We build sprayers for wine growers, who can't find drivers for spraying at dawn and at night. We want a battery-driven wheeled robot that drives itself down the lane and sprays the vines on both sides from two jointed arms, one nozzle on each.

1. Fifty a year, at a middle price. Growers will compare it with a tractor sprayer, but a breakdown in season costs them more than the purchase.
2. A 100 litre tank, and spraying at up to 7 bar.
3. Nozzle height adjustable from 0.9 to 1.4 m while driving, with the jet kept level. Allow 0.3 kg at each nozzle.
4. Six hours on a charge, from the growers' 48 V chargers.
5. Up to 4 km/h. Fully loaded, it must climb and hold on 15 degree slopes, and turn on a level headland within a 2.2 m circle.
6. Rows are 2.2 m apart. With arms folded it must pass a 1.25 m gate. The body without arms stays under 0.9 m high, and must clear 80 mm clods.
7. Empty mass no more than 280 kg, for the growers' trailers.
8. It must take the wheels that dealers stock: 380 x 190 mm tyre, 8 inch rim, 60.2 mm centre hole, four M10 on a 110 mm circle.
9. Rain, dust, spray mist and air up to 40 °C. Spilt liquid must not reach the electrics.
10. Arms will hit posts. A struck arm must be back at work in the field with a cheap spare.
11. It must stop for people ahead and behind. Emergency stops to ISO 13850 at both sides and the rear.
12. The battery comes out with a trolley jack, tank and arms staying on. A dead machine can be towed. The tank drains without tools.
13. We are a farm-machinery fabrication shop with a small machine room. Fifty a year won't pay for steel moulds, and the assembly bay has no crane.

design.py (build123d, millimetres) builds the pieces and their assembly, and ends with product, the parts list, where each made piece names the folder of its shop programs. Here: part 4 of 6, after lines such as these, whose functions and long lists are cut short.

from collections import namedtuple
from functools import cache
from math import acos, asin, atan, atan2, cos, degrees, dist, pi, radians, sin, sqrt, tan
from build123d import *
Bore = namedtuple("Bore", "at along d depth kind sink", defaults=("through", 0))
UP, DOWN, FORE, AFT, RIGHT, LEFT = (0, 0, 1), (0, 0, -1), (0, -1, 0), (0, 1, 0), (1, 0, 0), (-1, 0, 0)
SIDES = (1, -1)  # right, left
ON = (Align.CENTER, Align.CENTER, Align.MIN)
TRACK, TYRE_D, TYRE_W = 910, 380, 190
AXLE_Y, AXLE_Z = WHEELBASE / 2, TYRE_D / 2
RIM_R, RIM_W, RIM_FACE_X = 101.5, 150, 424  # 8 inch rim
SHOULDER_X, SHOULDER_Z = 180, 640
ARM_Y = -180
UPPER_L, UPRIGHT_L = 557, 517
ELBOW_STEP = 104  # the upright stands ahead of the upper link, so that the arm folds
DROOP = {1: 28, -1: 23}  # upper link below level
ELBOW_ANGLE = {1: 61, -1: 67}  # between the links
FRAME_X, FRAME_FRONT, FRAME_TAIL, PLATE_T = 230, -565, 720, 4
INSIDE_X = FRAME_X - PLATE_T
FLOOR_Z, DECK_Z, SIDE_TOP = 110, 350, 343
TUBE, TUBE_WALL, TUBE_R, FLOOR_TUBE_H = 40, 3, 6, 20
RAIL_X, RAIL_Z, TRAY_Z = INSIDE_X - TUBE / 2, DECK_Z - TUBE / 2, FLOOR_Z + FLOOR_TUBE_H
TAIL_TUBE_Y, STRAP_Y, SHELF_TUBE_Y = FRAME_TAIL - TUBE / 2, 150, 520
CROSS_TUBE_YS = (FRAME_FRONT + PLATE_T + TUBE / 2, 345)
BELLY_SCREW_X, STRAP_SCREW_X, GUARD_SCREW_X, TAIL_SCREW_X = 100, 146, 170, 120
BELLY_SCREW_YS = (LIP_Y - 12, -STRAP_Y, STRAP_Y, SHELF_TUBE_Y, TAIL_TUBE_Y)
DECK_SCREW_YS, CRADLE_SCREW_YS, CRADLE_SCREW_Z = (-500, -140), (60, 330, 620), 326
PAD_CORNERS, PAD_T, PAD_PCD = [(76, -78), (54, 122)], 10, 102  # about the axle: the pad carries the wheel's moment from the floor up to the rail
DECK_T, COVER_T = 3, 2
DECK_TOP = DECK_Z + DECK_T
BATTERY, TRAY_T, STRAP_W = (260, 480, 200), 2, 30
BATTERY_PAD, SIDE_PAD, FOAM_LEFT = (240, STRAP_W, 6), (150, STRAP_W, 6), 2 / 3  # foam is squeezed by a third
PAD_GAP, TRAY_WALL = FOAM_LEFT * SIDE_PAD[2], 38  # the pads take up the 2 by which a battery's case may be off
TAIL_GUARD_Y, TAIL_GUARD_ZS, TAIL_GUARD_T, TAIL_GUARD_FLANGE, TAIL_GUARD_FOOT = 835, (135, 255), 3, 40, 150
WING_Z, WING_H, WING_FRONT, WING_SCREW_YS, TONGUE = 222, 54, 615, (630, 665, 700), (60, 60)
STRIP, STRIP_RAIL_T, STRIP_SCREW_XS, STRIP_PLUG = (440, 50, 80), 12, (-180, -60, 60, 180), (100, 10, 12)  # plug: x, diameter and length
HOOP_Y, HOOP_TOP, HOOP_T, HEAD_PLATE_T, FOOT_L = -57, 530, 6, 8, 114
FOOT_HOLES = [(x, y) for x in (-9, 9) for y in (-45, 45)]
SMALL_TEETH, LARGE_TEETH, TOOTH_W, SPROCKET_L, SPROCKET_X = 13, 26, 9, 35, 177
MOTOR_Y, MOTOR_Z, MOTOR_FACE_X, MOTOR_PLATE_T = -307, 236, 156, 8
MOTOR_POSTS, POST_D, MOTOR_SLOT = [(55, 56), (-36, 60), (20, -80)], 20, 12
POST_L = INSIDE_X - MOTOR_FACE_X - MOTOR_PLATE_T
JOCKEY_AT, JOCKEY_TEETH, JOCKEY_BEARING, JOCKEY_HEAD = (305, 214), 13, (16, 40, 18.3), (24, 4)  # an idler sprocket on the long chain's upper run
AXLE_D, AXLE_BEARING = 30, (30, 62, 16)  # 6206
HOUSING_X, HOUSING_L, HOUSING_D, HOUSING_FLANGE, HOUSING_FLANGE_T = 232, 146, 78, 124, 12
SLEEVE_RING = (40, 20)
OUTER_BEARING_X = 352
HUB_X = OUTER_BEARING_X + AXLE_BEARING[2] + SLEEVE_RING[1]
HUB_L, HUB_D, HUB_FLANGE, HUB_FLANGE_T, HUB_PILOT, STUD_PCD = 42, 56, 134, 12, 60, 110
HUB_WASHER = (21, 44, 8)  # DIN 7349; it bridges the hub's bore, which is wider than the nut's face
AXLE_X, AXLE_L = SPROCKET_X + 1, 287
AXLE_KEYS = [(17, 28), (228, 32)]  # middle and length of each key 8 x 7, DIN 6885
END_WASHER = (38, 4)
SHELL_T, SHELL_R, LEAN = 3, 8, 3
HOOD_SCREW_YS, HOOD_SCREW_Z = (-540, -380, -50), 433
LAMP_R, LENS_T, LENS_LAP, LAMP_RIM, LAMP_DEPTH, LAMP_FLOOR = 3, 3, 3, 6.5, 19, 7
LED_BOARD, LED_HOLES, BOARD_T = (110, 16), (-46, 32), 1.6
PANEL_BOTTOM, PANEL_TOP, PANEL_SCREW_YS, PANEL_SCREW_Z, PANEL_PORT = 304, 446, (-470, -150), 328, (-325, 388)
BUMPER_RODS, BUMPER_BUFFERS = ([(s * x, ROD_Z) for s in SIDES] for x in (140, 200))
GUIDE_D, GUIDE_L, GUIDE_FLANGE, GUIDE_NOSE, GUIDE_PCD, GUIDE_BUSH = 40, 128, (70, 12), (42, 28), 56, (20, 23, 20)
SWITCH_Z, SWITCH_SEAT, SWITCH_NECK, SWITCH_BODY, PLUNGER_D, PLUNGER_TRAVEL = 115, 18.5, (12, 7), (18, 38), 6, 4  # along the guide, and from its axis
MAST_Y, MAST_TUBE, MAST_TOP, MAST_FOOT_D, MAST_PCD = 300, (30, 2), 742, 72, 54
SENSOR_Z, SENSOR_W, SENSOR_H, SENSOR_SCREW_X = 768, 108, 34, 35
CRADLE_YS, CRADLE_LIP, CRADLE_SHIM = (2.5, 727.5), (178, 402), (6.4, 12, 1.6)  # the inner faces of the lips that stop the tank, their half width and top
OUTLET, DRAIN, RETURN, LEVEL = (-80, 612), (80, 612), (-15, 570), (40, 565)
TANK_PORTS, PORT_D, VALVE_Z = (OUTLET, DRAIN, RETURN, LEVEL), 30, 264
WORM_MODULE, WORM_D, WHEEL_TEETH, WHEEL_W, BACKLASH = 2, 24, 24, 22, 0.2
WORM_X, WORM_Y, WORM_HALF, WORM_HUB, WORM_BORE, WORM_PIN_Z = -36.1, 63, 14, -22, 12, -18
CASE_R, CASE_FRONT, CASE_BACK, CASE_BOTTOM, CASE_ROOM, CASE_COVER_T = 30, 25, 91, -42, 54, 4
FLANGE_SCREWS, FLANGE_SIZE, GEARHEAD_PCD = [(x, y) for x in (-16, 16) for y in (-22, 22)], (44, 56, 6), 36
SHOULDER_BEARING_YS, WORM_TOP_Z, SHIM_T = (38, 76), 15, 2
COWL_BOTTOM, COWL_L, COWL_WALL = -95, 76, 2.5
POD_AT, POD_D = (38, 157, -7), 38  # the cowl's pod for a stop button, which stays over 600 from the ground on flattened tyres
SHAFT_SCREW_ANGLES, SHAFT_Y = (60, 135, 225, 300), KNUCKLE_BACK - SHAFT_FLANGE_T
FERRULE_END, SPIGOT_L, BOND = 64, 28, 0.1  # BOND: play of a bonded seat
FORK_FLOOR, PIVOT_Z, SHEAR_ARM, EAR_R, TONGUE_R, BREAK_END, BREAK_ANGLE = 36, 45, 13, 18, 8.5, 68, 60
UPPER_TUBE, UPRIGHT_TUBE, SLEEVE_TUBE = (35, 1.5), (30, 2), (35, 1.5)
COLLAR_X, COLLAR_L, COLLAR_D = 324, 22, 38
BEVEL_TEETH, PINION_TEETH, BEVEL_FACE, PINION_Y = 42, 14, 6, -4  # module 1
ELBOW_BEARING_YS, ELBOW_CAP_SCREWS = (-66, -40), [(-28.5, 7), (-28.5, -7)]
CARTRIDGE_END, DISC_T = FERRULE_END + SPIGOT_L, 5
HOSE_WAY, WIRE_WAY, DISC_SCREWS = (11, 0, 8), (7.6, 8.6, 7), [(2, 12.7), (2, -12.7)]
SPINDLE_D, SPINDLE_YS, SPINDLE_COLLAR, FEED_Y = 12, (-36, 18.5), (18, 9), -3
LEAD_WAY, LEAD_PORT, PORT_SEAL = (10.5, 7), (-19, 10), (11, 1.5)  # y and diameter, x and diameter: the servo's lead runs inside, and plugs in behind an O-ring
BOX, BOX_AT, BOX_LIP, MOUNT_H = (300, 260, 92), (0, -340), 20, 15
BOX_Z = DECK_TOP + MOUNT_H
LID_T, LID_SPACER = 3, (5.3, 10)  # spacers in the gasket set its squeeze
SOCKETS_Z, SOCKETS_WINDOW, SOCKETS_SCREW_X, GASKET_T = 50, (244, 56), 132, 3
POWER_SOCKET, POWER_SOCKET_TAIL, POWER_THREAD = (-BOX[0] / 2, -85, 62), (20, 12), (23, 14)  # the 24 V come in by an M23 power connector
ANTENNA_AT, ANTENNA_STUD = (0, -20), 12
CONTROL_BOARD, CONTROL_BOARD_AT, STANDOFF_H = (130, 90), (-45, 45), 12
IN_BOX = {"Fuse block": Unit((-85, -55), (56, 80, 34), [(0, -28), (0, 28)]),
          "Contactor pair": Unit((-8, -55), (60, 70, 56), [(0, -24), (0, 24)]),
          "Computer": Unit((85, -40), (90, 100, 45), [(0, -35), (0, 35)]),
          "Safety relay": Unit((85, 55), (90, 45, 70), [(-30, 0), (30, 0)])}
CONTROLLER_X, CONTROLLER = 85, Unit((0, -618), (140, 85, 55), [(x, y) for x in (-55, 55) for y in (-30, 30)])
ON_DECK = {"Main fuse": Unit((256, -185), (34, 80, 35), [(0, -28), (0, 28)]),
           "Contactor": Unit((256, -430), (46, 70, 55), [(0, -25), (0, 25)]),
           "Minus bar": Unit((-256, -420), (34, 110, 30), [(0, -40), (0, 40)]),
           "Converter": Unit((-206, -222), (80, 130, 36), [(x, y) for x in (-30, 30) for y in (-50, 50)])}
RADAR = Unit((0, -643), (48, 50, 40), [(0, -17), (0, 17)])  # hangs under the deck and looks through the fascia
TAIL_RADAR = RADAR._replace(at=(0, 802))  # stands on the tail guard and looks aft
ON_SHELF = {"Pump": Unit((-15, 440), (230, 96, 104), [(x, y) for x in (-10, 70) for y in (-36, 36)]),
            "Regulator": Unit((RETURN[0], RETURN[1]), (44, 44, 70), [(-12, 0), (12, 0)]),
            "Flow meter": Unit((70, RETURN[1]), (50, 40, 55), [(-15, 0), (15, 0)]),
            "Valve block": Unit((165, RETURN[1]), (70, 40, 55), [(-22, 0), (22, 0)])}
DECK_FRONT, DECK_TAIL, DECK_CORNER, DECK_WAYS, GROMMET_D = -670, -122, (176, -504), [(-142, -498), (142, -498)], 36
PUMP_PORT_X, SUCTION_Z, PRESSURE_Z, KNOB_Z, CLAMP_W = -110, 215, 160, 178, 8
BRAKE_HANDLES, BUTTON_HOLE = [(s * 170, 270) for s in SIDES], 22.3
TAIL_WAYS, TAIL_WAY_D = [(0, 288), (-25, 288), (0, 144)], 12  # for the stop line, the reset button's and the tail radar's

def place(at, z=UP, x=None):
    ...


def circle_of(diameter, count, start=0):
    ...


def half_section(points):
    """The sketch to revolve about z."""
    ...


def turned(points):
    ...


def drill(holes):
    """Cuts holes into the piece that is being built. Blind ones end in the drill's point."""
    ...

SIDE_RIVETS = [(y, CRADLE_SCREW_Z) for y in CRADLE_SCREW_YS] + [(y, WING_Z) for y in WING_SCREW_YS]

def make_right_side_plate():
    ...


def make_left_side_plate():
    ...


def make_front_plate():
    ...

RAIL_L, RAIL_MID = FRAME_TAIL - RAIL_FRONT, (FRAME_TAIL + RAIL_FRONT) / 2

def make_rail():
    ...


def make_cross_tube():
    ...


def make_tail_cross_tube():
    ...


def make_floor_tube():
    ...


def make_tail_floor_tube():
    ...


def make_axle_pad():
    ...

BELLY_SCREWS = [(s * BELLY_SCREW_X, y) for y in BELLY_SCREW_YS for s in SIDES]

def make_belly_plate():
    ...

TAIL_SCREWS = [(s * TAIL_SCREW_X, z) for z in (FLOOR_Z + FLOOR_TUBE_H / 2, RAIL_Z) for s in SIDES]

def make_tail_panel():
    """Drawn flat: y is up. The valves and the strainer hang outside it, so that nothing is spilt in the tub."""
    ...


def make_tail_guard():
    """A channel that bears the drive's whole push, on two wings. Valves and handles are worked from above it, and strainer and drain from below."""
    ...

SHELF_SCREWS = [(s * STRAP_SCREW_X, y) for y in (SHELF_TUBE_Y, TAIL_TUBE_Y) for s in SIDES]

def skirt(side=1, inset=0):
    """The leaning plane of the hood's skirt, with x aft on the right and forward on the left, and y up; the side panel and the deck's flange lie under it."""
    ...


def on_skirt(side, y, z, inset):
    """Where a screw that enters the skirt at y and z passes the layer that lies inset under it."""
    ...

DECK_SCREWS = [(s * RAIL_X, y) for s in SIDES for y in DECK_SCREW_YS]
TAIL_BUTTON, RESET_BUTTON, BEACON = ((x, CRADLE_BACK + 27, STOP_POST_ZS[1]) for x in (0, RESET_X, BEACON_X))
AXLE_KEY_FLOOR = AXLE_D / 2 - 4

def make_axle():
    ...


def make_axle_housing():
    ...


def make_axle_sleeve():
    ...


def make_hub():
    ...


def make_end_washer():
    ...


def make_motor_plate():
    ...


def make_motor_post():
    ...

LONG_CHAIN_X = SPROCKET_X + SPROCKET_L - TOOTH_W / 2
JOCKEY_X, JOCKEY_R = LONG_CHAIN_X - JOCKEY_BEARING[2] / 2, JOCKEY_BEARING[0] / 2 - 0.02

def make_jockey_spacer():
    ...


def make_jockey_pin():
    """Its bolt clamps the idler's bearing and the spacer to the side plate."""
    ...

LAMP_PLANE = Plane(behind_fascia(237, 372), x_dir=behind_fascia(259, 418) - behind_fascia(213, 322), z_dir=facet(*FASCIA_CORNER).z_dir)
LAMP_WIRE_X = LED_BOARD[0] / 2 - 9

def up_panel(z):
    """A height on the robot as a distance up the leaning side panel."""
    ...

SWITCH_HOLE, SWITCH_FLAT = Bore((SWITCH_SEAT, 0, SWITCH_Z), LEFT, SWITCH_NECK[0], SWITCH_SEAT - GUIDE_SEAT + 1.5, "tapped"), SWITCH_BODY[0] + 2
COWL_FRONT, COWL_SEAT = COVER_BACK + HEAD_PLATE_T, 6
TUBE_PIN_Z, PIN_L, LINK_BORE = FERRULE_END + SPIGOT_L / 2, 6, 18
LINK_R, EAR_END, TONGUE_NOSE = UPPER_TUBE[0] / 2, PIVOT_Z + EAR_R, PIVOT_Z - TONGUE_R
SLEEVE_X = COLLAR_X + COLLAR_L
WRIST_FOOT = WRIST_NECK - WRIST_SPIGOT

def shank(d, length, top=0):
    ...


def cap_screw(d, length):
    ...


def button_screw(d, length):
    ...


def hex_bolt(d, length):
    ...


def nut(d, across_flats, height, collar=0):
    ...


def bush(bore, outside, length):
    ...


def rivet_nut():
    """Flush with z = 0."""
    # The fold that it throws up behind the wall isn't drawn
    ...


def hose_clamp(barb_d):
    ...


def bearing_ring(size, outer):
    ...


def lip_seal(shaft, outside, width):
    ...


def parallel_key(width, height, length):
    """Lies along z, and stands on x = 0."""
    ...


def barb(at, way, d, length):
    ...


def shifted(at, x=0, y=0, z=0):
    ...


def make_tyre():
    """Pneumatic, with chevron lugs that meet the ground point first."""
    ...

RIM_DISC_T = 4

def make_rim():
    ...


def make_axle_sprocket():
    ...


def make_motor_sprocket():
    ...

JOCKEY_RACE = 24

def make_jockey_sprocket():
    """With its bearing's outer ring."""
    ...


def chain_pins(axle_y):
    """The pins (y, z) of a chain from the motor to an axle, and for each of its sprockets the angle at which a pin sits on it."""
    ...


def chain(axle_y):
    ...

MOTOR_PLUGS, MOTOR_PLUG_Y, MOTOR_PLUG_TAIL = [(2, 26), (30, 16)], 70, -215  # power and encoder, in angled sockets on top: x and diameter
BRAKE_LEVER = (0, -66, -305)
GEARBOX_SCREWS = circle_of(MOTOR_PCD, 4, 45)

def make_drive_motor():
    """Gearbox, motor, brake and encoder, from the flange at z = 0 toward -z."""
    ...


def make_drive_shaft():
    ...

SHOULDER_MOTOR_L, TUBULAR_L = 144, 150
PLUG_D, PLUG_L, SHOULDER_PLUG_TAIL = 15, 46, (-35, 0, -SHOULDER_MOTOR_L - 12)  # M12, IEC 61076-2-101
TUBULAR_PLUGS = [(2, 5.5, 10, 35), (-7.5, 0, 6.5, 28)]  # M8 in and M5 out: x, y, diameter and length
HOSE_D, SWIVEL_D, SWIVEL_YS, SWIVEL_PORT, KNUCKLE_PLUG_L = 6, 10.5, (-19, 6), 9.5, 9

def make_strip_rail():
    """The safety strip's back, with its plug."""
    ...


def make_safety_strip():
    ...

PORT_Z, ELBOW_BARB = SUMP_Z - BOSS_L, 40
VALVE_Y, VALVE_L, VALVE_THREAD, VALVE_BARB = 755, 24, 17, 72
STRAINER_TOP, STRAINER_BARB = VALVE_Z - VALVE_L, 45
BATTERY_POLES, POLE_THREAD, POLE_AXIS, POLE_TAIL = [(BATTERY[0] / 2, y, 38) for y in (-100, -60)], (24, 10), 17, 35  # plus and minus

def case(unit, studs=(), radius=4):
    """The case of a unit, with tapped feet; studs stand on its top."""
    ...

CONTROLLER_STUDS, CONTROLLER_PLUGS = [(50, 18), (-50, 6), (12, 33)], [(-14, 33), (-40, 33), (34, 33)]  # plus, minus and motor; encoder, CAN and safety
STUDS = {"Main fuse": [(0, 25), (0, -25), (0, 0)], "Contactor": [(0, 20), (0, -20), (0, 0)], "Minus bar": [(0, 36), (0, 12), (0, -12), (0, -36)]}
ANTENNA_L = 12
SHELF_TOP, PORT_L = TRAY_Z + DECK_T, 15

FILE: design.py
def make_pump():
    pump = ON_SHELF["Pump"]
    half, axis = pump.size[0] / 2, 56
    with BuildPart() as part:
        add(case(pump._replace(size=(170, pump.size[1], 14))))
        barb((-45, 0, axis), RIGHT, 92, half + 45)
        with BuildSketch(Plane.YZ.offset(-half)), Locations((0, axis)):
            RectangleRounded(pump.size[1], pump.size[1], 16)
        extrude(amount=half - 45)
        for z, d in ((SUCTION_Z, 19), (PRESSURE_Z, 13)):
            barb((PUMP_PORT_X - pump.at[0], 44, z - SHELF_TOP), AFT, d, 21)
            drill([Bore((PUMP_PORT_X - pump.at[0], 65, z - SHELF_TOP), FORE, d - 5, 20)])
    return part.part


def inline(name, ways, studs=()):
    """A unit in the pressure line, with a barb on each end that is named."""
    unit = ON_SHELF[name]
    with BuildPart() as part:
        add(case(unit, studs))
        for way in ways:
            barb((way * unit.size[0] / 2, 0, PRESSURE_Z - SHELF_TOP), (way, 0, 0), 13, PORT_L)
        drill([Bore((-unit.size[0] / 2 - PORT_L, 0, PRESSURE_Z - SHELF_TOP), RIGHT, 8, unit.size[0] + PORT_L * (2 * len(ways) - 2))])
    return part.part


def make_regulator():
    with BuildPart() as part:
        add(inline("Regulator", SIDES, [(0, 0)]))
        barb((0, 21, KNOB_Z - SHELF_TOP), AFT, 12, FRAME_TAIL - RETURN[1] - 21)
        barb((0, FRAME_TAIL - RETURN[1] - 6, KNOB_Z - SHELF_TOP), AFT, 28, 32)  # knob
    return part.part


VALVE_OUTLETS = [(-15, 0), (15, 0)]


def make_valve_block():
    with BuildPart() as part:
        add(inline("Valve block", (-1,), VALVE_OUTLETS))
        for x, _ in VALVE_OUTLETS:
            barb((x, 19, 32), AFT, 28, 40)  # coils
    return part.part


SOCKET_XS, SOCKET_ROW, SOCKET_L, SOCKET_THREAD = (-105, -75, -45, -15, 15, 45, 75, 105), 15, 19, 8
SOCKETS = [(x, row * SOCKET_ROW) for x in SOCKET_XS for row in SIDES]


def make_socket_panel():
    with BuildPart() as part:
        with BuildSketch():
            RectangleRounded(2 * SOCKETS_SCREW_X + 18, SOCKETS_WINDOW[1] + 12, 6)
        extrude(amount=9)
        with BuildSketch():
            RectangleRounded(SOCKETS_WINDOW[0] - 1, SOCKETS_WINDOW[1] - 1, 5)
        extrude(amount=-10)
        with Locations(*((x, y, 9) for x, y in SOCKETS)):
            Cylinder(PLUG_D / 2, SOCKET_L - 9, align=ON)
        drill([Bore((s * SOCKETS_SCREW_X, 0, 0), UP, 5, 9) for s in SIDES] + [Bore((x, y, SOCKET_L), DOWN, 12, SOCKET_THREAD) for x, y in SOCKETS])
    return part.part


def make_plug():
    return turned([(0, 0), (6, 0, 0.5), (6, SOCKET_THREAD), (PLUG_D / 2, SOCKET_THREAD), (PLUG_D / 2, 30), (4.5, PLUG_L), (0, PLUG_L)])


POWER_FLANGE, POWER_PLUG_AXIS, POWER_PLUG_TAIL = 3, 35, 40


def make_power_socket():
    (tail, tail_l), (nose, nose_l) = POWER_SOCKET_TAIL, POWER_THREAD
    return turned([*shank(tail, tail_l), (15, 0), (15, POWER_FLANGE), (nose / 2, POWER_FLANGE), (nose / 2, POWER_FLANGE + nose_l, 0.6), (0, POWER_FLANGE + nose_l)])


def make_power_plug():
    """Angled: its lead leaves toward +x."""
    r, floor = POWER_THREAD[0] / 2, POWER_FLANGE + POWER_THREAD[1]
    with BuildPart() as part:
        revolve(half_section([(r, POWER_FLANGE + 2), (14, POWER_FLANGE + 2, 1), (14, floor + 5), (12, floor + 5), (12, POWER_PLUG_AXIS + 11, 3), (0, POWER_PLUG_AXIS + 11), (0, floor), (r, floor)]), Axis.Z)
        barb((0, 0, POWER_PLUG_AXIS), RIGHT, 20, POWER_PLUG_TAIL)
    return part.part


def make_rubber_mount():
    return turned([(3, 0), (10, 0), (10, 2), (8.5, MOUNT_H / 2), (10, MOUNT_H - 2), (10, MOUNT_H), (3, MOUNT_H), (3, MOUNT_H - 7), (0, MOUNT_H - 7), (0, 7), (3, 7)])


def grommet(hole, wall):
    r = hole / 2
    return turned([(r - 3, -2), (r + 1.5, -2, 1), (r + 1.5, 0), (r, 0), (r, wall), (r + 3, wall), (r + 3, wall + 2, 1), (r - 3, wall + 2)])


PANEL_UNIT_L, PANEL_STUD_Y = 36, 8


def panel_unit(front):
    """Goes through a hole of 30; two studs stand on its back."""
    with BuildPart() as part:
        revolve(half_section([(0, -PANEL_UNIT_L), (15, -PANEL_UNIT_L, 1), (15, 0), *front]), Axis.Z)
        for side in SIDES:
            barb((side * PANEL_STUD_Y, 0, -PANEL_UNIT_L), DOWN, 8, 14)
    return part.part


def make_isolator():
    with BuildPart() as part:
        add(panel_unit([(24, 0), (24, 6, 2), (0, 6)]))
        Box(9, 38, 15, align=ON)
    return part.part


def make_charging_socket():
    return panel_unit([(22, 0), (22, 4), (19, 4), (19, 13, 2), (0, 13)])


STOP_L, HANDLE_L = 25, 40


def button(front):
    """Goes through a hole of 22."""
    return turned([(0, -STOP_L), (11, -STOP_L, 1), (11, 0), *front])


def make_stop_button():
    return button([(15, 0), (15, 6), (8, 6), (8, 14), (20, 16), (20, 22), (12, 27), (0, 28)])


def make_reset_button():
    return button([(15, 0), (15, 9, 1), (11, 9), (11, 8), (0, 8)])


def make_beacon():
    return button([(22, 0), (22, 14), (20, 14), (19, 42), (12, 50), (0, 52)])


def make_brake_handle():
    """Pulled and turned, it holds a motor's brake open. Its contacts then break the stop line, so the robot can't start."""
    with BuildPart() as part:
        revolve(half_section([(0, -HANDLE_L), (11, -HANDLE_L, 1), (11, 0), (15, 0), (15, 5), (4, 5), (4, 36), (0, 36)]), Axis.Z)
        barb((-30, 0, 36), RIGHT, 16, 60)
    return part.part


# ======== Where things stand

def outboard(x, y, z):
    return place((x, y, z), RIGHT, AFT)


def up(z):
    return Pos(0, 0, z)


def point(frame, *at):
    return list((frame * Pos(*at)).position)


def way(frame, *direction):
    return list(Vector(point(frame, *direction)) - frame.position)


FLIP, ALONG_X = Rot(180, 0, 0), outboard(0, 0, 0)
TRAIN = {1: Rot(0, 0, 0), -1: Rot(0, 0, 180)}  # the left drive train is the right one, turned end for end
MOTORS = [TRAIN[s] * outboard(0, MOTOR_Y, MOTOR_Z) for s in SIDES]
PADS = [TRAIN[s] * outboard(0, y, AXLE_Z) for s in SIDES for y in (-AXLE_Y, AXLE_Y)]
AXLES = [pad * Rot(0, 0, chain_pins(y)[1][1]) for pad, y in zip(PADS, (-AXLE_Y, AXLE_Y) * 2)]
WHEELS = ["right front wheel", "right rear wheel", "left rear wheel", "left front wheel"]
NAME = {1: "right", -1: "left"}

LINK_TURN = {1: DROOP[1], -1: 180 - DROOP[-1]}
ELBOW_TURN = {s: -s * (180 - ELBOW_ANGLE[s]) for s in SIDES}
SHOULDER = {s: Pos(s * SHOULDER_X, ARM_Y, SHOULDER_Z) for s in SIDES}
UPPER = {s: SHOULDER[s] * Rot(0, LINK_TURN[s], 0) for s in SIDES}
ELBOW = {s: UPPER[s] * Pos(UPPER_L, 0, 0) for s in SIDES}
UPRIGHT = {s: ELBOW[s] * Pos(0, -ELBOW_STEP, 0) * Rot(0, ELBOW_TURN[s], 0) for s in SIDES}
WRIST = {s: UPRIGHT[s] * Pos(UPRIGHT_L, 0, 0) for s in SIDES}
HEAD = {s: WRIST[s] * Rot(0, 90 + 90 * s, 0) for s in SIDES}
KNUCKLES = [frame[s] for s in SIDES for frame in (UPPER, UPRIGHT)]
WORM_AXIS = {s: SHOULDER[s] * Pos(s * WORM_X, WORM_Y, 0) for s in SIDES}
WORM = {s: WORM_AXIS[s] * Rot(0, 0, 90 - 90 * s - s * WHEEL_TEETH * LINK_TURN[s]) for s in SIDES}  # turned so that it meshes
GEARHEAD_Z = CASE_BOTTOM - FLANGE_SIZE[2]
CARTRIDGE = {s: ELBOW[s] * place((0, 0, 0), LEFT, AFT) for s in SIDES}
BEVEL_RATIO = BEVEL_TEETH / PINION_TEETH
PINION = {s: ELBOW[s] * place((0, PINION_Y, 0), LEFT, FORE) * Rot(0, 0, BEVEL_RATIO * ELBOW_TURN[s] + 180 / PINION_TEETH) for s in SIDES}
TUBULAR = up(CARTRIDGE_END + DISC_T) * FLIP
LAMPS = {1: LAMP_PLANE.location, -1: place(*((-v.X, v.Y, v.Z) for v in (LAMP_PLANE.origin, -LAMP_PLANE.z_dir, LAMP_PLANE.x_dir)))}
LAMP_BOARDS = {s: LAMPS[s] * up(s * (LAMP_FLOOR - LAMP_DEPTH)) * Rot(90 - 90 * s, 0, 0) for s in SIDES}
PANELS = {1: skirt(1, SHELL_T + COVER_T).location, -1: place(skirt(-1, SHELL_T).origin, -skirt(-1).z_dir, AFT)}
PANEL_PORTS = {s: (PANELS[s] * Pos(PANEL_PORT[0], up_panel(PANEL_PORT[1]), COVER_T * (s > 0)) * Rot(90 - 90 * s, 0, 0)) for s in SIDES}
IN_CONTROL_BOX = Pos(*BOX_AT, BOX_Z)
SOCKET_PANELS = [IN_CONTROL_BOX * place((0, s * BOX[1] / 2, SOCKETS_Z), (0, s, 0), RIGHT) for s in SIDES]
LID_Z, BATTERY_Z = BOX[2] + FOAM_LEFT * GASKET_T, TRAY_Z + TRAY_T
PLATE_BACK = ARM_Y + COWL_FRONT
SHOULDER_MOTORS = {s: WORM_AXIS[s] * up(GEARHEAD_Z) * Rot(0, 0, 90 - 90 * s) for s in SIDES}
COWL_BUTTONS = {s: SHOULDER[s] * place((s * POD_AT[0], *POD_AT[1:]), (s, 0, 0), AFT) for s in SIDES}
GUIDES = [place((x, FRAME_FRONT, z), AFT, (-s, 0, 0)) for s, (x, z) in zip(SIDES, BUMPER_RODS)]  # their x points inboard
SWITCHES = [guide * place(SWITCH_HOLE.at, LEFT) for guide in GUIDES]
BATTERY_PLUGS = [up(BATTERY_Z) * place(pole, RIGHT, AFT) for pole in BATTERY_POLES]
POWER_INLET = IN_CONTROL_BOX * place(POWER_SOCKET, LEFT, AFT)


# ======== Cables and hoses

def run(d, corners, body="chassis", frame=Location()):
    """The points of a run through corners, each rounded to a little over three diameters."""
    corners = [Vector(point(frame, *corner)) for corner in corners]
    ways = [(b - a).normalized() for a, b in zip(corners, corners[1:])]
    points = [(corners[0], ways[0])]
    for corner, before, after in zip(corners[1:], ways, ways[1:]):
        half, radius = radians(before.get_angle(after)) / 2, 3.25 * d
        lead = max(radius * tan(half), 1.5 * d)
        if (corner - before * lead - points[-1][0]).dot(before) > 0.5:
            points.append((corner - before * lead, before))
        if half > 0.4:
            points.append((corner + (after - before).normalized() * (lead * tan(half / 2)), (before + after).normalized()))
        points.append((corner + after * lead, after))
    if (corners[-1] - points[-1][0]).dot(ways[-1]) > 0.5:
        points.append((corners[-1], ways[-1]))
    return [[body, list(at), list(direction)] for at, direction in points]


def cable(d, finish, *corners):
    return {"d": d, "finish": finish, "through": run(d, corners)}


def socket(end, x, row):
    """The tail of a plug on the control box: end 1 is its back and -1 its front, row 1 the upper."""
    return x, BOX_AT[1] + end * (BOX[1] / 2 + SOCKET_L - SOCKET_THREAD + PLUG_L), BOX_Z + SOCKETS_Z + row * SOCKET_ROW


BACK_PLUGS = [(x, 1) for x in SOCKET_XS[1:-1]] + [(x, -1) for x in SOCKET_XS]
FRONT_PLUGS = [(x, 1) for x in SOCKET_XS[2:]] + [(x, -1) for x in (-75, 45, 75)]


def stud(name, k, toward):
    """The side of a unit's stud on the deck, where its lug lies."""
    unit = ON_DECK[name]
    return unit.at[0] + 5 * toward[0], unit.at[1] + STUDS[name][k][1] + 5 * toward[1], DECK_TOP + unit.size[2] + 9


def controller_stud(side, k, toward):
    x, y = CONTROLLER_STUDS[k]
    return side * CONTROLLER_X + x + 5 * toward[0], CONTROLLER.at[1] + y + 5 * toward[1], DECK_TOP + CONTROLLER.size[2] + 9


def controller_plug(side, k):
    x, y = CONTROLLER_PLUGS[k]
    return side * CONTROLLER_X + x, CONTROLLER.at[1] + y, DECK_TOP + CONTROLLER.size[2] + PLUG_L


RED, BLACK, ORANGE, GREY, HOSE, SAFETY = "red plastic", "black plastic", "orange plastic", "grey plastic", "blue plastic", "yellow plastic"
BUS_D, SERVO_LEAD_D = 4.4, 3.4
MOTOR_TAIL = UPPER_L - CARTRIDGE_END - DISC_T - TUBULAR_L
PAST_SWIVEL = [((0, SHAFT_Y + 10, 3.9), FORE), ((0, 13.5, 5.6), (0, -0.97, 0.25)), ((4, 4, 7.2), (0.7, -0.7, 0.03)), ((13.5, 0, 6.5), (0.99, 0, -0.12))]  # a cable's way through a knuckle


def curve(points, body, frame):
    return [[body, point(frame, *at), way(frame, *direction)] for at, direction in points]

def arm_hoses(s):
    """Three lengths, pushed into the swivels: from the valve to the shoulder, on to the elbow, and up to the wrist."""
    upper, upright = f"{NAME[s]} upper link", f"{NAME[s]} upright"
    x, _, z = point(UPPER[s], 0, 0, -1.6)
    valve = (ON_SHELF["Valve block"].at[0] + VALVE_OUTLETS[s > 0][0], RETURN[1], SHELF_TOP + ON_SHELF["Valve block"].size[2] + 16)
    along = [(*valve[:2], 298), (160, 400, 298), (160, 80, 298)] if s > 0 else [(*valve[:2], 260), (valve[0], 505, 260), (-141, 505, 262), (-141, 400, 302), (-141, 230, 302)]
    riser = -26 - 4.5 * s
    first = run(HOSE_D, [valve, *along, (s * 176, riser, 300), (x, riser, z), (x, ARM_Y + 36, z)]) + curve([((0, SWIVEL_YS[1], 0), FORE)], "chassis", SHOULDER[s])
    second = run(HOSE_D, [(SWIVEL_PORT, 0, 0), (20, 0, 0), (PIVOT_Z, 0, -2.2), (MOTOR_TAIL - 120, 0, -2.2), (MOTOR_TAIL - 60, HOSE_WAY[0], 0), (UPPER_L, HOSE_WAY[0], 1), (UPPER_L, -60, 1)], upper, UPPER[s])
    second += curve([((0, SWIVEL_YS[1] - ELBOW_STEP, 0), FORE)], upper, ELBOW[s])
    third = run(HOSE_D, [(SWIVEL_PORT, 0, 0), (SLEEVE_X + 24, 0, 0), (SLEEVE_X + 54, FEED_Y, 0), (UPRIGHT_L + WRIST_FOOT - 4, FEED_Y, 0)], upright, UPRIGHT[s])
    return [{"d": HOSE_D, "finish": HOSE, "through": points} for points in (first, second, third)]


def arm_lines(s):
    """Bus cable and servo lead are rated for torsion, and hang in the tubes, so that a joint's turn spreads over their whole length."""
    upper, upright = f"{NAME[s]} upper link", f"{NAME[s]} upright"
    (bus_y, bus_z, _, bus_plug), (lead_y, _, _, lead_plug) = TUBULAR_PLUGS
    (x, _, z), start, riser = point(UPPER[s], *PAST_SWIVEL[0][0]), socket(1, s * 15, 1), -26 + 4.5 * s
    bus = run(BUS_D, [start, (start[0], riser, start[2]), (x, riser, start[2]), (x, riser, z), (x, PLATE_BACK, z)]) + curve(PAST_SWIVEL, upper, UPPER[s])
    bus += run(BUS_D, [(PIVOT_Z, 0, 3.6), (MOTOR_TAIL - 120, 0, 3.6), (MOTOR_TAIL - 70, PINION_Y + bus_y, bus_z), (MOTOR_TAIL - bus_plug, PINION_Y + bus_y, bus_z)], upper, UPPER[s])
    tail, out_y, (wire_y, wire_z) = MOTOR_TAIL - UPPER_L - lead_plug, PINION_Y + lead_y, (WIRE_WAY[0], -WIRE_WAY[1])
    middle = Vector(tail, (out_y + wire_y) / 2, wire_z / 2)
    out = Vector(tail, out_y, 0) - middle
    turned_by = lambda angle: out * cos(radians(angle)) + Vector(LEFT) * out.length * sin(radians(angle))
    loop = [(middle + turned_by(angle), turned_by(angle + 90).normalized()) for angle in range(0, 181, 45)]
    loop += [((-18, wire_y, wire_z), RIGHT), ((-5, 3, -6.2), (0.68, -0.7, 0.22)), ((0, -9, -4.2), FORE)]
    lead = curve(loop, upper, ELBOW[s]) + curve(PAST_SWIVEL, upright, UPRIGHT[s])
    lead += run(SERVO_LEAD_D, [(PIVOT_Z, 0, 6), (SLEEVE_X + 4, 0, 6), (SLEEVE_X + 64, LEAD_WAY[0], 0), (UPRIGHT_L + LEAD_PORT[0] - LEAD_WAY[1] / 2, LEAD_WAY[0], 0)], upright, UPRIGHT[s])
    encoder, motor = (s * (SHOULDER_X - 15), PLATE_BACK + 10, SHOULDER_Z - 15), point(SHOULDER_MOTORS[s], *SHOULDER_PLUG_TAIL)
    first, second = socket(1, s * 45, 1), socket(1, s * 75, 1)
    return [{"d": BUS_D, "finish": BLACK, "through": bus}, {"d": SERVO_LEAD_D, "finish": BLACK, "through": lead},
            cable(4, GREY, first, shifted(first, y=60), (encoder[0], -31, 445), (encoder[0], -31, encoder[2]), encoder),
            cable(5, BLACK, second, (second[0], *motor[1:]), motor)]


def drive_lines(s):
    """Power with brake, and encoder, from a motor through the deck to the controller on the other side; and the wire that opens its brake by hand."""
    power, encoder = (point(MOTORS[s < 0], x, MOTOR_PLUG_Y, MOTOR_FACE_X + MOTOR_PLUG_TAIL) for x, _ in MOTOR_PLUGS)
    (x, y), phases, plug = DECK_WAYS[s < 0], controller_stud(-s, 2, AFT), controller_plug(-s, 0)
    lever, handle = shifted(point(MOTORS[s < 0], *shifted(BRAKE_LEVER, z=MOTOR_FACE_X)), y=6), (-s * BRAKE_HANDLES[0][0], FRAME_TAIL + COVER_T - HANDLE_L, BRAKE_HANDLES[0][1])
    along = [(-152, 520, 215), (-150, 390, 170), (-150, 230, 170), (-150, 150, 188), (-150, -200, 188)] if s > 0 else [(165, 570, 240), (145, 440, 190)]
    return [cable(12, ORANGE, power, (x - s * 2, power[1], 314), (x - s * 2, y - 5, 314), (x - s * 2, y - 5, phases[2]), phases),
            cable(6, GREY, encoder, (x - s * 2, encoder[1], 325), (x - s * 2, y + 7, 325), (x - s * 2, y + 7, 415), (plug[0] - s * 40, -540, 482), (*plug[:2], 482), plug),
            cable(5, BLACK, handle, shifted(handle, y=-35), *along, shifted(lever, y=45), lever)]


def panel_stud(s, k, toward):
    return shifted(point(PANEL_PORTS[s], k * PANEL_STUD_Y, 0, -PANEL_UNIT_L - 8), y=4 * toward)


def power_lines():
    plus, minus = (point(plug, 0, POLE_TAIL, POLE_AXIS) for plug in BATTERY_PLUGS)
    riser, over = lambda pole, z: [pole, shifted(pole, z=20), (170, pole[1], 275), (170, pole[1], z)], BATTERY_Z + BATTERY[2] + 9
    fuse_in, bar_in, live = stud("Main fuse", 0, AFT), stud("Minus bar", 0, AFT), stud("Contactor", 2, LEFT)
    out, back, coil = stud("Contactor", 1, FORE), stud("Minus bar", 3, FORE), shifted((*ON_DECK["Contactor"].at, 385), -23, -10)
    to_plus, to_minus, bar_side, bar_charge = controller_stud(1, 0, RIGHT), controller_stud(-1, 1, LEFT), stud("Minus bar", 2, RIGHT), stud("Minus bar", 1, LEFT)
    charge, fuse_charge, converter = panel_stud(-1, 1, 1), stud("Main fuse", 2, LEFT), ON_DECK["Converter"]
    in_plus, supply, in_minus = ((converter.at[0] + x, converter.at[1] - converter.size[1] / 2, DECK_TOP + 18) for x in (20, 0, -16))
    feed, to_coil = point(POWER_INLET, POWER_PLUG_TAIL, 0, POWER_PLUG_AXIS), socket(-1, 105, 1)
    return [cable(9, RED, *riser(plus, fuse_in[2]), (fuse_in[0], plus[1], fuse_in[2]), fuse_in),
            cable(9, RED, stud("Main fuse", 1, FORE), shifted(stud("Main fuse", 1, FORE), y=-28), shifted(panel_stud(1, 1, 1), y=15), panel_stud(1, 1, 1)),
            cable(9, RED, panel_stud(1, -1, -1), shifted(panel_stud(1, -1, -1), y=-18), shifted(stud("Contactor", 0, AFT), y=30), stud("Contactor", 0, AFT)),
            cable(9, RED, out, (out[0], -490, out[2]), (176, -538, 458), (176, *to_plus[1:]), to_plus),
            cable(9, RED, controller_stud(1, 0, LEFT), controller_stud(-1, 0, RIGHT)),
            cable(9, BLACK, *riser(minus, over), (-176, minus[1], over), (-176, minus[1], 422), (-176, -240, 422), (bar_in[0], -335, 422), shifted(bar_in, y=14), bar_in),
            cable(9, BLACK, back, (back[0], -520, back[2]), (-178, *to_minus[1:]), to_minus),
            cable(9, BLACK, controller_stud(-1, 1, RIGHT), controller_stud(1, 1, LEFT)),
            cable(5, RED, live, shifted(live, x=-40), (190, -340, 359), (in_plus[0], -340, 359), in_plus),
            cable(5, BLACK, bar_side, (in_minus[0], *bar_side[1:]), shifted(in_minus, y=-40), in_minus),
            cable(10, RED, supply, shifted(supply, y=-20), shifted(feed, y=20), feed),
            cable(4, SAFETY, to_coil, shifted(to_coil, y=-20), (195, -547, to_coil[2]), (195, *coil[1:]), coil),
            cable(5, RED, charge, (charge[0], -135, 380), (205, -135, 380), (215, *fuse_charge[1:]), fuse_charge),
            cable(5, BLACK, panel_stud(-1, -1, -1), shifted(panel_stud(-1, -1, -1), y=-12), (-284, -372, bar_charge[2]), (-284, *bar_charge[1:]), bar_charge)]


def nose_lines(s):
    """A lamp's lead, and a motor controller's CAN cable and its safety cable."""
    lamp, over_to = socket(-1, s * 75, -1), lambda start, plug, rise: [start, shifted(start, y=-18), shifted(start, y=-18, z=rise), (*plug[:2], start[2] + rise), plug]
    return [cable(4, BLACK, lamp, shifted(lamp, y=-18), (s * 165, -545, lamp[2]), point(LAMP_BOARDS[s], LAMP_WIRE_X, 0, -40), point(LAMP_BOARDS[s], LAMP_WIRE_X, 0, 0)),
            cable(5, GREY, *over_to(socket(-1, s * 45, 1), controller_plug(s, 1), 42)),
            cable(5, SAFETY, *over_to(socket(-1, 75 if s > 0 else -15, 1), controller_plug(s, 2), 38))]


def stop_lines():
    """The three stop buttons and the two brake handles lie in series, and so do the bumper's switches; the radar has its own input."""
    contact = lambda s, z: shifted(tuple(COWL_BUTTONS[s].position), -s * STOP_L, 8, z)
    down = lambda s, x, z, low: [contact(s, z), (s * x, *contact(s, z)[1:]), (s * x, contact(s, z)[1], low)]
    start, front, radar, (way_x, way_y), (out_x, out_z) = socket(1, 75, -1), socket(-1, 45, -1), socket(-1, 15, 1), DECK_WAYS[1], TAIL_WAYS[0]
    right, left = ((x, FRAME_TAIL + COVER_T - HANDLE_L + 10, z) for x, z in BRAKE_HANDLES)
    tails = [point(switch, 0, 0, -SWITCH_BODY[1]) for switch in SWITCHES]
    inlet = shifted(tails[0], x=8, z=SWITCH_BODY[0] / 2)
    return [cable(4, SAFETY, start, shifted(start, y=60), *down(1, 173, -4, 412)[::-1]),
            cable(4, SAFETY, *down(1, 166, 4, 455), *down(-1, 166, 4, 455)[::-1]),
            cable(4, SAFETY, *down(-1, 173, -4, 420), (-162, -15, 330), (-162, -15, 174), (-141, 100, 174), (-141, 400, 174), (-141, 520, 240), (-141, 660, left[2]), (-141, *left[1:]), shifted(left, x=11)),
            cable(4, SAFETY, shifted(left, z=11), shifted(left, z=28), shifted(right, z=28), shifted(right, z=11)),
            cable(4, SAFETY, shifted(right, x=-11), shifted(right, x=-35), (105, 676, out_z), (out_x, 676, out_z), (out_x, TAIL_BUTTON[1], out_z), shifted(TAIL_BUTTON, z=-STOP_L)),
            cable(4, SAFETY, front, shifted(front, y=-18), (110, -545, 385), (way_x - 9, way_y, 385), (way_x - 9, way_y, 320), (*inlet[:2], 305), inlet),
            cable(4, SAFETY, *tails),
            cable(5, SAFETY, radar, shifted(radar, y=-20), (0, -590, radar[2]), (*RADAR.at, radar[2]), (*RADAR.at, DECK_Z + PLUG_L))]


def box_lines():
    line = lambda d, finish, *corners: cable(d, finish, *(point(IN_CONTROL_BOX, *corner) for corner in corners))
    bridge = lambda d, finish, start, end, z: line(d, finish, start, (*start[:2], z), (*end[:2], z), end)
    fuses, contactors, computer, relay = (COVER_T + unit.size[2] for unit in IN_BOX.values())
    board, wall, antenna = STANDOFF_H + BOARD_T, BOX[1] / 2 - 10, (*ANTENNA_AT, LID_Z + LID_T - ANTENNA_L)
    inlet = shifted(POWER_SOCKET, x=POWER_SOCKET_TAIL[1])
    return [line(7, RED, inlet, (-105, *inlet[1:]), (-105, inlet[1], fuses)),  # 24 V from the converter
            line(4, RED, (-75, -85, fuses), (-75, -85, 65), (-75, -wall, 65)),  # switched 24 V for the brakes, to the controllers' safety sockets
            bridge(5, RED, (-65, -56, fuses), (-22, -56, contactors), 76),  # to the contactor pair
            bridge(5, RED, (-22, -44, contactors), (-65, -44, fuses), 76),  # and back to the switched fuses
            line(7, RED, (-75, -24, fuses), (-75, -24, 65), (-75, wall, 65)),  # the arms' four branches to the back sockets
            bridge(5, RED, (-90, -26, fuses), (-90, 8, board), 56),  # switched 24 V to the board's outputs
            bridge(3, RED, (-106, -24, fuses), (-101, 58, board), 50),  # 24 V to the board's logic
            bridge(4, RED, (-66, -72, fuses), (50, -72, computer), 76),  # 24 V to the computer and its sensor head
            bridge(4, RED, (-104, -36, fuses), (60, 42, relay), 89),  # 24 V to the safety relay
            line(4, SAFETY, (40, 38, 50), (14, 38, 50), (14, -20, 50)),  # the relay's two channels to the pair's coils, and their feedback
            line(4, GREY, (40, 60, 50), (10, 60, 50), (10, 60, board)),  # the relay's state to the board
            line(4, GREY, (70, 32.5, 30), (70, 10, 30)),  # and to the computer, which asks it for the radars' fields
            line(5, SAFETY, (75, 77.5, 35), (75, wall, 35)),  # stop buttons and brake handles
            line(5, SAFETY, (45, 77.5, 35), (45, wall, 35)),  # reset button and beacon
            line(5, SAFETY, (50, 77.5, 58), (50, 98, 58), (15, 98, 35), (15, wall, 35)),  # tail radar and safety strip
            line(5, SAFETY, (110, 32.5, 62), (110, -wall, 62)),  # the controllers' torque-off and speed lines, and the main contactor's mirror contact
            line(5, SAFETY, (100, 32.5, 58), (100, -50, 58), (45, -95, 58), (45, -wall, 58)),  # bumper switches and radar
            line(6, GREY, (118, -5, computer), (118, -5, 80), (112, 98, 80), (105, 98, 35), (105, wall, 35)),  # Ethernet and supply of the sensor head
            bridge(4, GREY, (60, -5, computer), (5, 30, board), 68),  # serial line from the computer to the board
            line(7, BLACK, (-45, 80, board), (-45, 80, 40), (-45, wall, 40)),  # pump, valves and the arms' CAN
            line(5, GREY, (-25, 7, board), (-25, 7, 58), (-25, wall, 58)),  # flow meter, level sensor and encoders
            line(6, GREY, (-110, 20, board), (-110, 20, 72), (-47, -10, 83), (-47, -95, 83), (-45, -wall, 70)),  # CAN, lamps and the main contactor's coil
            line(2.8, BLACK, shifted(antenna, x=2), shifted(antenna, x=2, z=-14), (80, -30, antenna[2] - 14), (80, -30, computer)),  # coax to the computer's radio
            line(2.8, BLACK, shifted(antenna, y=3), shifted(antenna, y=3, z=-20), (50, 5, antenna[2] - 20), (50, 32.5, antenna[2] - 20))]  # and to the radio stop


def tail_line(d, finish, k, *onward):
    """The k-th cable from the control box, round the battery's cover, down its left side and under the left gearbox. Four lie one on another, and the others beside the lowest."""
    out, start, y = max(k - 3, 0), socket(1, SOCKET_XS[k], -1), -114 + 8 * k
    drop, x, z = -164 - 7.5 * out, -141 - 6 * out, 144 if out else 142 + 8 * k
    return cable(d, finish, start, (start[0], y, start[2]), (drop, y, start[2]), (drop, y, z), (x, 100, z), (x, 310, z), *onward)


def tail_lines():
    pump, meter, valves = (ON_SHELF[name] for name in ("Pump", "Flow meter", "Valve block"))
    sensor, under_cradle, ((high_x, high_z), (low_x, low_z)) = socket(1, 105, -1), DECK_Z - 6.5, TAIL_WAYS[1:]
    reset, beacon = (shifted(at, z=-STOP_L) for at in (RESET_BUTTON, BEACON))
    strip, radar_y = (STRIP_PLUG[0], TAIL_GUARD_Y - STRIP_PLUG[2], WING_Z), TAIL_RADAR.at[1]
    return [tail_line(6, RED, 0, (-90, 360, 165), (-90, pump.at[1] - pump.size[1] / 2, 165)),
            tail_line(5, BLACK, 1, (-141, 514, 143), (valves.at[0], 514, 143), (valves.at[0], valves.at[1] - 20, 148)),
            tail_line(4, GREY, 2, (-141, 480, 158), (-141, 524, 148), (meter.at[0], 524, 143), (meter.at[0], meter.at[1] - 20, 148)),
            tail_line(4, GREY, 3, (-141, 650, 166), (LEVEL[0], 650, 160), (*LEVEL, 215), (*LEVEL, PORT_Z - 40)),
            tail_line(5, SAFETY, 4, (-147, 685, low_z), (low_x, 685, low_z), (low_x, radar_y, low_z), (*TAIL_RADAR.at, TAIL_GUARD_ZS[1] - PLUG_L)),
            cable(4, SAFETY, (PLUG_D / 2, radar_y, WING_Z), (strip[0], radar_y, WING_Z), strip),
            tail_line(5, SAFETY, 5, (-153, 565, 144), (-153, 600, 185), (-128, 625, 260), (-120, 665, high_z), (high_x, 665, high_z), (high_x, reset[1], high_z), (high_x, reset[1], 420), (*reset[:2], 520), reset),
            cable(4, SAFETY, shifted(reset, y=7), shifted(reset, y=7, z=-18), shifted(beacon, y=7, z=-18), shifted(beacon, y=7)),
            cable(6, GREY, sensor, shifted(sensor, y=40), (160, -35, sensor[2]), (160, -35, under_cradle), (160, 100, under_cradle), (0, 220, under_cradle), (0, MAST_Y, under_cradle), (0, MAST_Y, SENSOR_Z - 12))]


def hoses():
    ends = {name: [unit.at[0] + s * (unit.size[0] / 2 + PORT_L) for s in (-1, 1)] for name, unit in ON_SHELF.items()}
    pump_y, line, strainer_y = ON_SHELF["Pump"].at[1] + 65, lambda x: (x, RETURN[1], PRESSURE_Z), VALVE_Y - STRAINER_BARB
    return [*(cable(22, HOSE, (x, y + ELBOW_BARB, VALVE_Z), (x, VALVE_Y - VALVE_BARB, VALVE_Z)) for x, y in (OUTLET, DRAIN)),
            cable(22, HOSE, (OUTLET[0], strainer_y, SUCTION_Z), (OUTLET[0], strainer_y - 45, SUCTION_Z), (PUMP_PORT_X, pump_y + 45, SUCTION_Z), (PUMP_PORT_X, pump_y, SUCTION_Z)),
            cable(16, HOSE, (PUMP_PORT_X, pump_y, PRESSURE_Z), line(PUMP_PORT_X), line(ends["Regulator"][0])),
            cable(16, HOSE, line(ends["Regulator"][1]), line(ends["Flow meter"][0])),
            cable(16, HOSE, line(ends["Flow meter"][1]), line(ends["Valve block"][0])),
            cable(14, HOSE, (*RETURN, SHELF_TOP + ON_SHELF["Regulator"].size[2] + 16), (*RETURN, PORT_Z - 28))]


if __name__ == "__main__":
    def copies(piece, places):
        return [spot * piece for spot in places]

    def standing(spots, z, toward=UP):
        return [place((x, y, z), toward) for x, y in spots]

    def on_each(frames, *spots):
        return [frame * spot for frame in (frames.values() if isinstance(frames, dict) else frames) for spot in spots]

    def aft(x, y, z):
        return place((x, y, z), AFT, RIGHT)

    def fore(x, y, z):
        return place((x, y, z), FORE, RIGHT)

    CROSSWISE, UPENDED = Rot(0, 0, 90), Rot(90, 0, 0)
    axle_seats = on_each(PADS, up(HOUSING_X), up(OUTER_BEARING_X))
    shoulder_seats, elbow_seats = on_each(SHOULDER, *(aft(0, y, 0) for y in SHOULDER_BEARING_YS)), on_each(ELBOW, *(aft(0, y, 0) for y in ELBOW_BEARING_YS))
    shaft_ends = [*on_each(AXLES, up(SPROCKET_X) * FLIP), *on_each(MOTORS, up(SPROCKET_X + SPROCKET_L))]
    post_seats = on_each(MOTORS, *(Pos(y, z) for y, z in MOTOR_POSTS))
    jockey_seats = on_each(TRAIN, outboard(JOCKEY_X, *JOCKEY_AT))
    jockey_bolts = on_each(jockey_seats, up(FRAME_X - JOCKEY_X))
    slot_bolts = on_each(post_seats, up(FRAME_X))
    studs = on_each(AXLES, *(Pos(x, y, RIM_FACE_X) for x, y in circle_of(STUD_PCD, 4, 45)))
    hood_seats, panel_seats = ([(s, y, z) for s in SIDES for y in ys] for ys, z in ((HOOD_SCREW_YS, HOOD_SCREW_Z), (PANEL_SCREW_YS, PANEL_SCREW_Z)))
    skirt_places = lambda seats, inset, facing: [place(on_skirt(*seat, inset), skirt(seat[0]).z_dir * facing) for seat in seats]
    box_at = lambda name: IN_CONTROL_BOX * Pos(*IN_BOX[name].at, COVER_T)
    handle_seats, rod_ends = [aft(x, FRAME_TAIL + COVER_T, z) for x, z in BRAKE_HANDLES], on_each(GUIDES, up(GUIDE_L))
    link_pins = lambda s: [frame[s] * fore(z, tube[0] / 2, 0) for frame, z, tube in ((UPPER, BREAK_END + SPIGOT_L / 2, UPPER_TUBE), (UPRIGHT, TUBE_PIN_Z, UPRIGHT_TUBE),
                                                                                     (UPRIGHT, COLLAR_X - SPIGOT_L / 2, UPRIGHT_TUBE), (UPRIGHT, SLEEVE_X + SPIGOT_L / 2, SLEEVE_TUBE))]
    cradle_seats = [place((s * FRAME_X, y, CRADLE_SCREW_Z), (s, 0, 0)) for s in SIDES for y in CRADLE_SCREW_YS]
    side_pads = [*(place((0, e * (BATTERY[1] / 2 + PAD_GAP), TRAY_Z + TRAY_WALL - STRAP_W / 2 - 1), (0, -e, 0), RIGHT) for e in SIDES),
                 *(place((s * (BATTERY[0] / 2 + PAD_GAP), e * STRAP_Y, BATTERY_Z + BATTERY[2] / 2), (-s, 0, 0), UP) for e in SIDES for s in SIDES),
                 *(place((s * (CRADLE_LIP[0] - SIDE_PAD[0] / 2 - 3), y, CRADLE_LIP[1] - STRAP_W / 2 - 2), (0, e, 0), RIGHT) for y, e in zip(CRADLE_YS, SIDES) for s in SIDES)]
    break_pins = lambda z: on_each(UPPER, *(place((z, 0, e * LINK_R), (0, 0, -e)) for e in SIDES))
    floor_of = dict(zip(BELLY_SCREW_YS, ("Front plate-1", "Tray tube-1", "Tray tube-2", "Floor tube-1", "Tail floor tube-1")))
    rail_of = lambda x: "Rail-1" if x > 0 else "Rail-2"
    GUARD_SCREWS, STRAP_SCREWS = [(s * GUARD_SCREW_X, e * STRAP_Y) for s in SIDES for e in SIDES], [(s * STRAP_SCREW_X, e * STRAP_Y) for e in SIDES for s in SIDES]
    HOOP_SCREWS = [(s * RAIL_X + x, HOOP_Y + y) for s in SIDES for x, y in FOOT_HOLES]
    # The rivet nuts of frame and tray, in sets: the way they come from, how far, and each one's host and place
    rivet_sets = [(DOWN, 15, [(floor_of[y], (x, y, FLOOR_Z)) for x, y in BELLY_SCREWS]),
                  (AFT, 15, [("Tail floor tube-1" if z < RAIL_Z else "Tail cross tube-1", (x, FRAME_TAIL, z)) for x, z in TAIL_SCREWS]),
                  (UP, 240, [(floor_of[y], (x, y, TRAY_Z)) for x, y in SHELF_SCREWS[:2]]),
                  (UP, 15, [(floor_of[y], (x, y, TRAY_Z)) for x, y in GUARD_SCREWS + STRAP_SCREWS + SHELF_SCREWS[2:]]),
                  (UP, 15, [(rail_of(x), (x, y, DECK_Z)) for x, y in DECK_SCREWS + HOOP_SCREWS]),
                  *(((s, 0, 0), 15, [(f"{NAME[s].title()} side plate-1", (s * FRAME_X, y, z)) for y, z in SIDE_RIVETS]) for s in SIDES)]
    # Barbs that take a hose clamp: the unit, the barb's diameter, its tip and the way it points
    pump_ports, port_x = ON_SHELF["Pump"].at[1] + 65, lambda name, s: ON_SHELF[name].at[0] + s * (ON_SHELF[name].size[0] / 2 + PORT_L)
    barbs = [("Pump-1", 19, (PUMP_PORT_X, pump_ports, SUCTION_Z), AFT), ("Strainer-1", 19, (OUTLET[0], VALVE_Y - STRAINER_BARB, SUCTION_Z), FORE), ("Pump-1", 13, (PUMP_PORT_X, pump_ports, PRESSURE_Z), AFT),
             *((f"Outlet elbow-{k + 1}", 19, (x, y + ELBOW_BARB, VALVE_Z), AFT) for k, (x, y) in enumerate((OUTLET, DRAIN))),
             *((name, 19, (x, VALVE_Y - VALVE_BARB, VALVE_Z), FORE) for name, (x, _) in (("Shut-off valve-1", OUTLET), ("Drain cock-1", DRAIN))),
             *((f"{name}-1", 13, (port_x(name, s), RETURN[1], PRESSURE_Z), (s, 0, 0)) for name, ends in (("Regulator", SIDES), ("Flow meter", SIDES), ("Valve block", (-1,))) for s in ends),
             ("Regulator-1", 10, (*RETURN, SHELF_TOP + ON_SHELF["Regulator"].size[2] + 16), UP), ("Return barb-1", 10, (*RETURN, PORT_Z - 28), DOWN)]
    CLAMPS = {19: "Suction clamp", 13: "Pressure clamp", 10: "Return clamp"}
    clamps = lambda size: copies(hose_clamp(size), [place(tip, toward) * up(-CLAMP_W - 1) for _, d, tip, toward in barbs if d == size])

    assembly = Compound(children=[
        outboard(INSIDE_X, 0, 0) * make_right_side_plate(),  # Right side plate-1
        outboard(-FRAME_X, 0, 0) * make_left_side_plate(),  # Left side plate-1
        make_front_plate(),  # Front plate-1
        *copies(make_rail(), [Pos(s * RAIL_X, RAIL_MID, RAIL_Z) for s in SIDES]),  # Rail
        *copies(make_cross_tube(), [Pos(0, y, RAIL_Z) * CROSSWISE for y in CROSS_TUBE_YS]),  # Cross tube
        Pos(0, TAIL_TUBE_Y, RAIL_Z) * CROSSWISE * make_tail_cross_tube(),  # Tail cross tube-1
        Pos(0, SHELF_TUBE_Y, FLOOR_Z + FLOOR_TUBE_H / 2) * CROSSWISE * make_floor_tube(),  # Floor tube-1
        Pos(0, TAIL_TUBE_Y, FLOOR_Z + FLOOR_TUBE_H / 2) * CROSSWISE * make_tail_floor_tube(),  # Tail floor tube-1
        *copies(make_axle_pad(), on_each(PADS, up(FRAME_X))),  # Axle pad
        *copies(rivet_nut(), [place(at, toward) for toward, _, seats in rivet_sets for _, at in seats]),  # Rivet nut
        up(FLOOR_Z - DECK_T) * make_belly_plate(),  # Belly plate-1
        *copies(button_screw(6, 16), standing(BELLY_SCREWS, FLOOR_Z - DECK_T, DOWN)),  # Belly screw
        fore(0, FRAME_TAIL + COVER_T, 0) * make_tail_panel(),  # Tail panel-1
        *copies(button_screw(6, 16), [aft(x, FRAME_TAIL + COVER_T, z) for x, z in TAIL_SCREWS]),  # Tail screw
        *copies(grommet(TAIL_WAY_D, COVER_T), [aft(x, FRAME_TAIL, z) for x, z in TAIL_WAYS]),  # Tail grommet
        *copies(make_brake_handle(), handle_seats),  # Brake handle
        *copies(nut(22, 28, 6), on_each(handle_seats, up(-COVER_T) * FLIP)),  # Brake handle nut
        *copies(make_stop_button(), [*COWL_BUTTONS.values(), Pos(TAIL_BUTTON)]),  # Stop button

        *copies(nut(22, 28, 6), [*on_each(COWL_BUTTONS, up(-COWL_WALL) * FLIP), Pos(TAIL_BUTTON) * up(-COVER_T) * FLIP]),  # Stop button nut
        Pos(RESET_BUTTON) * make_reset_button(),  # Reset button-1
        Pos(BEACON) * make_beacon(),  # Beacon-1
        *copies(nut(22, 28, 6), [Pos(at) * up(-COVER_T) * FLIP for at in (RESET_BUTTON, BEACON)]),  # Post nut
        make_tail_guard(),  # Tail guard-1
        *copies(button_screw(6, 16), [place((s * (FRAME_X + TAIL_GUARD_T), y, WING_Z), (s, 0, 0)) for s in SIDES for y in WING_SCREW_YS]),  # Tail guard screw
        aft(0, TAIL_GUARD_Y, WING_Z) * make_strip_rail(),  # Strip rail-1
        aft(0, TAIL_GUARD_Y, WING_Z) * make_safety_strip(),  # Safety strip-1
        *copies(button_screw(5, 10), [fore(x, TAIL_GUARD_Y - TAIL_GUARD_T, WING_Z) for x in STRIP_SCREW_XS]),  # Strip screw

        *copies(make_axle_housing(), on_each(PADS, up(HOUSING_X))),  # Axle housing
        *copies(cap_screw(8, 20), on_each(PADS, *(Pos(x, y, FRAME_X + PAD_T + HOUSING_FLANGE_T) for x, y in circle_of(PAD_PCD, 6)))),  # Housing screw
        *copies(bearing_ring(AXLE_BEARING, True), axle_seats),  # Axle bearing outer
        *copies(bearing_ring(AXLE_BEARING, False), axle_seats),  # Axle bearing inner
        *copies(lip_seal(SLEEVE_RING[0], AXLE_BEARING[1], 8), on_each(PADS, up(HOUSING_X + HOUSING_L - 9))),  # Axle seal
        *copies(make_axle(), on_each(AXLES, up(AXLE_X))),  # Axle
        *copies(make_axle_sleeve(), on_each(AXLES, up(HOUSING_X - SLEEVE_RING[1]), up(HUB_X - SLEEVE_RING[1]))),  # Axle sleeve
        *copies(parallel_key(8, 7, AXLE_KEYS[0][1]), on_each(AXLES, Pos(AXLE_KEY_FLOOR, 0, AXLE_X + AXLE_KEYS[0][0]))),  # Sprocket key
        *copies(parallel_key(8, 7, AXLE_KEYS[1][1]), on_each(AXLES, Pos(AXLE_KEY_FLOOR, 0, AXLE_X + AXLE_KEYS[1][0]))),  # Hub key
        *copies(make_axle_sprocket(), [axle * spot for axle, spot in zip(AXLES, (up(SPROCKET_X), up(SPROCKET_X + SPROCKET_L) * FLIP) * 2)]),  # Axle sprocket
        *copies(make_end_washer(), shaft_ends + jockey_bolts + rod_ends),  # End washer
        *copies(hex_bolt(10, 20), on_each(shaft_ends + rod_ends, up(END_WASHER[1]))),  # End bolt
        *copies(make_hub(), on_each(AXLES, up(HUB_X))),  # Hub
        *copies(bush(*HUB_WASHER), on_each(AXLES, up(HUB_X + HUB_L))),  # Hub washer
        *copies(nut(20, 30, 18, 6), on_each(AXLES, up(HUB_X + HUB_L + HUB_WASHER[2]))),  # Hub nut
        *copies(cap_screw(10, 30), on_each(studs, up(-HUB_FLANGE_T) * FLIP)),  # Wheel stud
        *copies(nut(10, 16, 8.4, 3), on_each(studs, up(RIM_DISC_T))),  # Wheel nut
        *copies(make_rim(), on_each(AXLES, up(TRACK / 2))),  # Rim
        *copies(make_tyre(), [outboard(*point(pad, 0, 0, TRACK / 2)) for pad in PADS]),  # Tyre
        *copies(make_drive_motor(), on_each(MOTORS, up(MOTOR_FACE_X))),  # Drive motor
        *copies(make_drive_shaft(), on_each(MOTORS, up(MOTOR_FACE_X))),  # Drive motor shaft
        *copies(make_motor_plate(), on_each(MOTORS, up(MOTOR_FACE_X))),  # Motor plate
        *copies(button_screw(10, 20), on_each(MOTORS, *(Pos(x, y, MOTOR_FACE_X + MOTOR_PLATE_T) for x, y in GEARBOX_SCREWS))),  # Gearbox screw
        *copies(make_motor_sprocket(), on_each(MOTORS, up(SPROCKET_X))),  # Motor sprocket
        *copies(make_motor_post(), on_each(post_seats, up(INSIDE_X - POST_L))),  # Motor post
        *copies(make_jockey_pin(), jockey_seats),  # Jockey pin
        *copies(bush(JOCKEY_BEARING[0], JOCKEY_RACE, JOCKEY_BEARING[2]), jockey_seats),  # Jockey bearing
        *copies(make_jockey_sprocket(), on_each(jockey_seats, up(LONG_CHAIN_X - JOCKEY_X) * Rot(0, 0, chain_pins(AXLE_Y)[1][2]))),  # Jockey sprocket
        *copies(make_jockey_spacer(), on_each(jockey_seats, up(JOCKEY_BEARING[2]))),  # Jockey spacer
        *copies(bush(10.5, 20, 2), slot_bolts),  # Slot washer
        *copies(cap_screw(10, 25), on_each(post_seats, up(MOTOR_FACE_X) * FLIP)),  # Post screw
        *copies(hex_bolt(10, 25), on_each(slot_bolts, up(2))),  # Motor bolt
        *copies(hex_bolt(10, 25), on_each(jockey_bolts, up(END_WASHER[1]))),  # Jockey bolt
        *copies(chain(-AXLE_Y), on_each(TRAIN, outboard(SPROCKET_X + TOOTH_W / 2, 0, 0))),  # Short chain
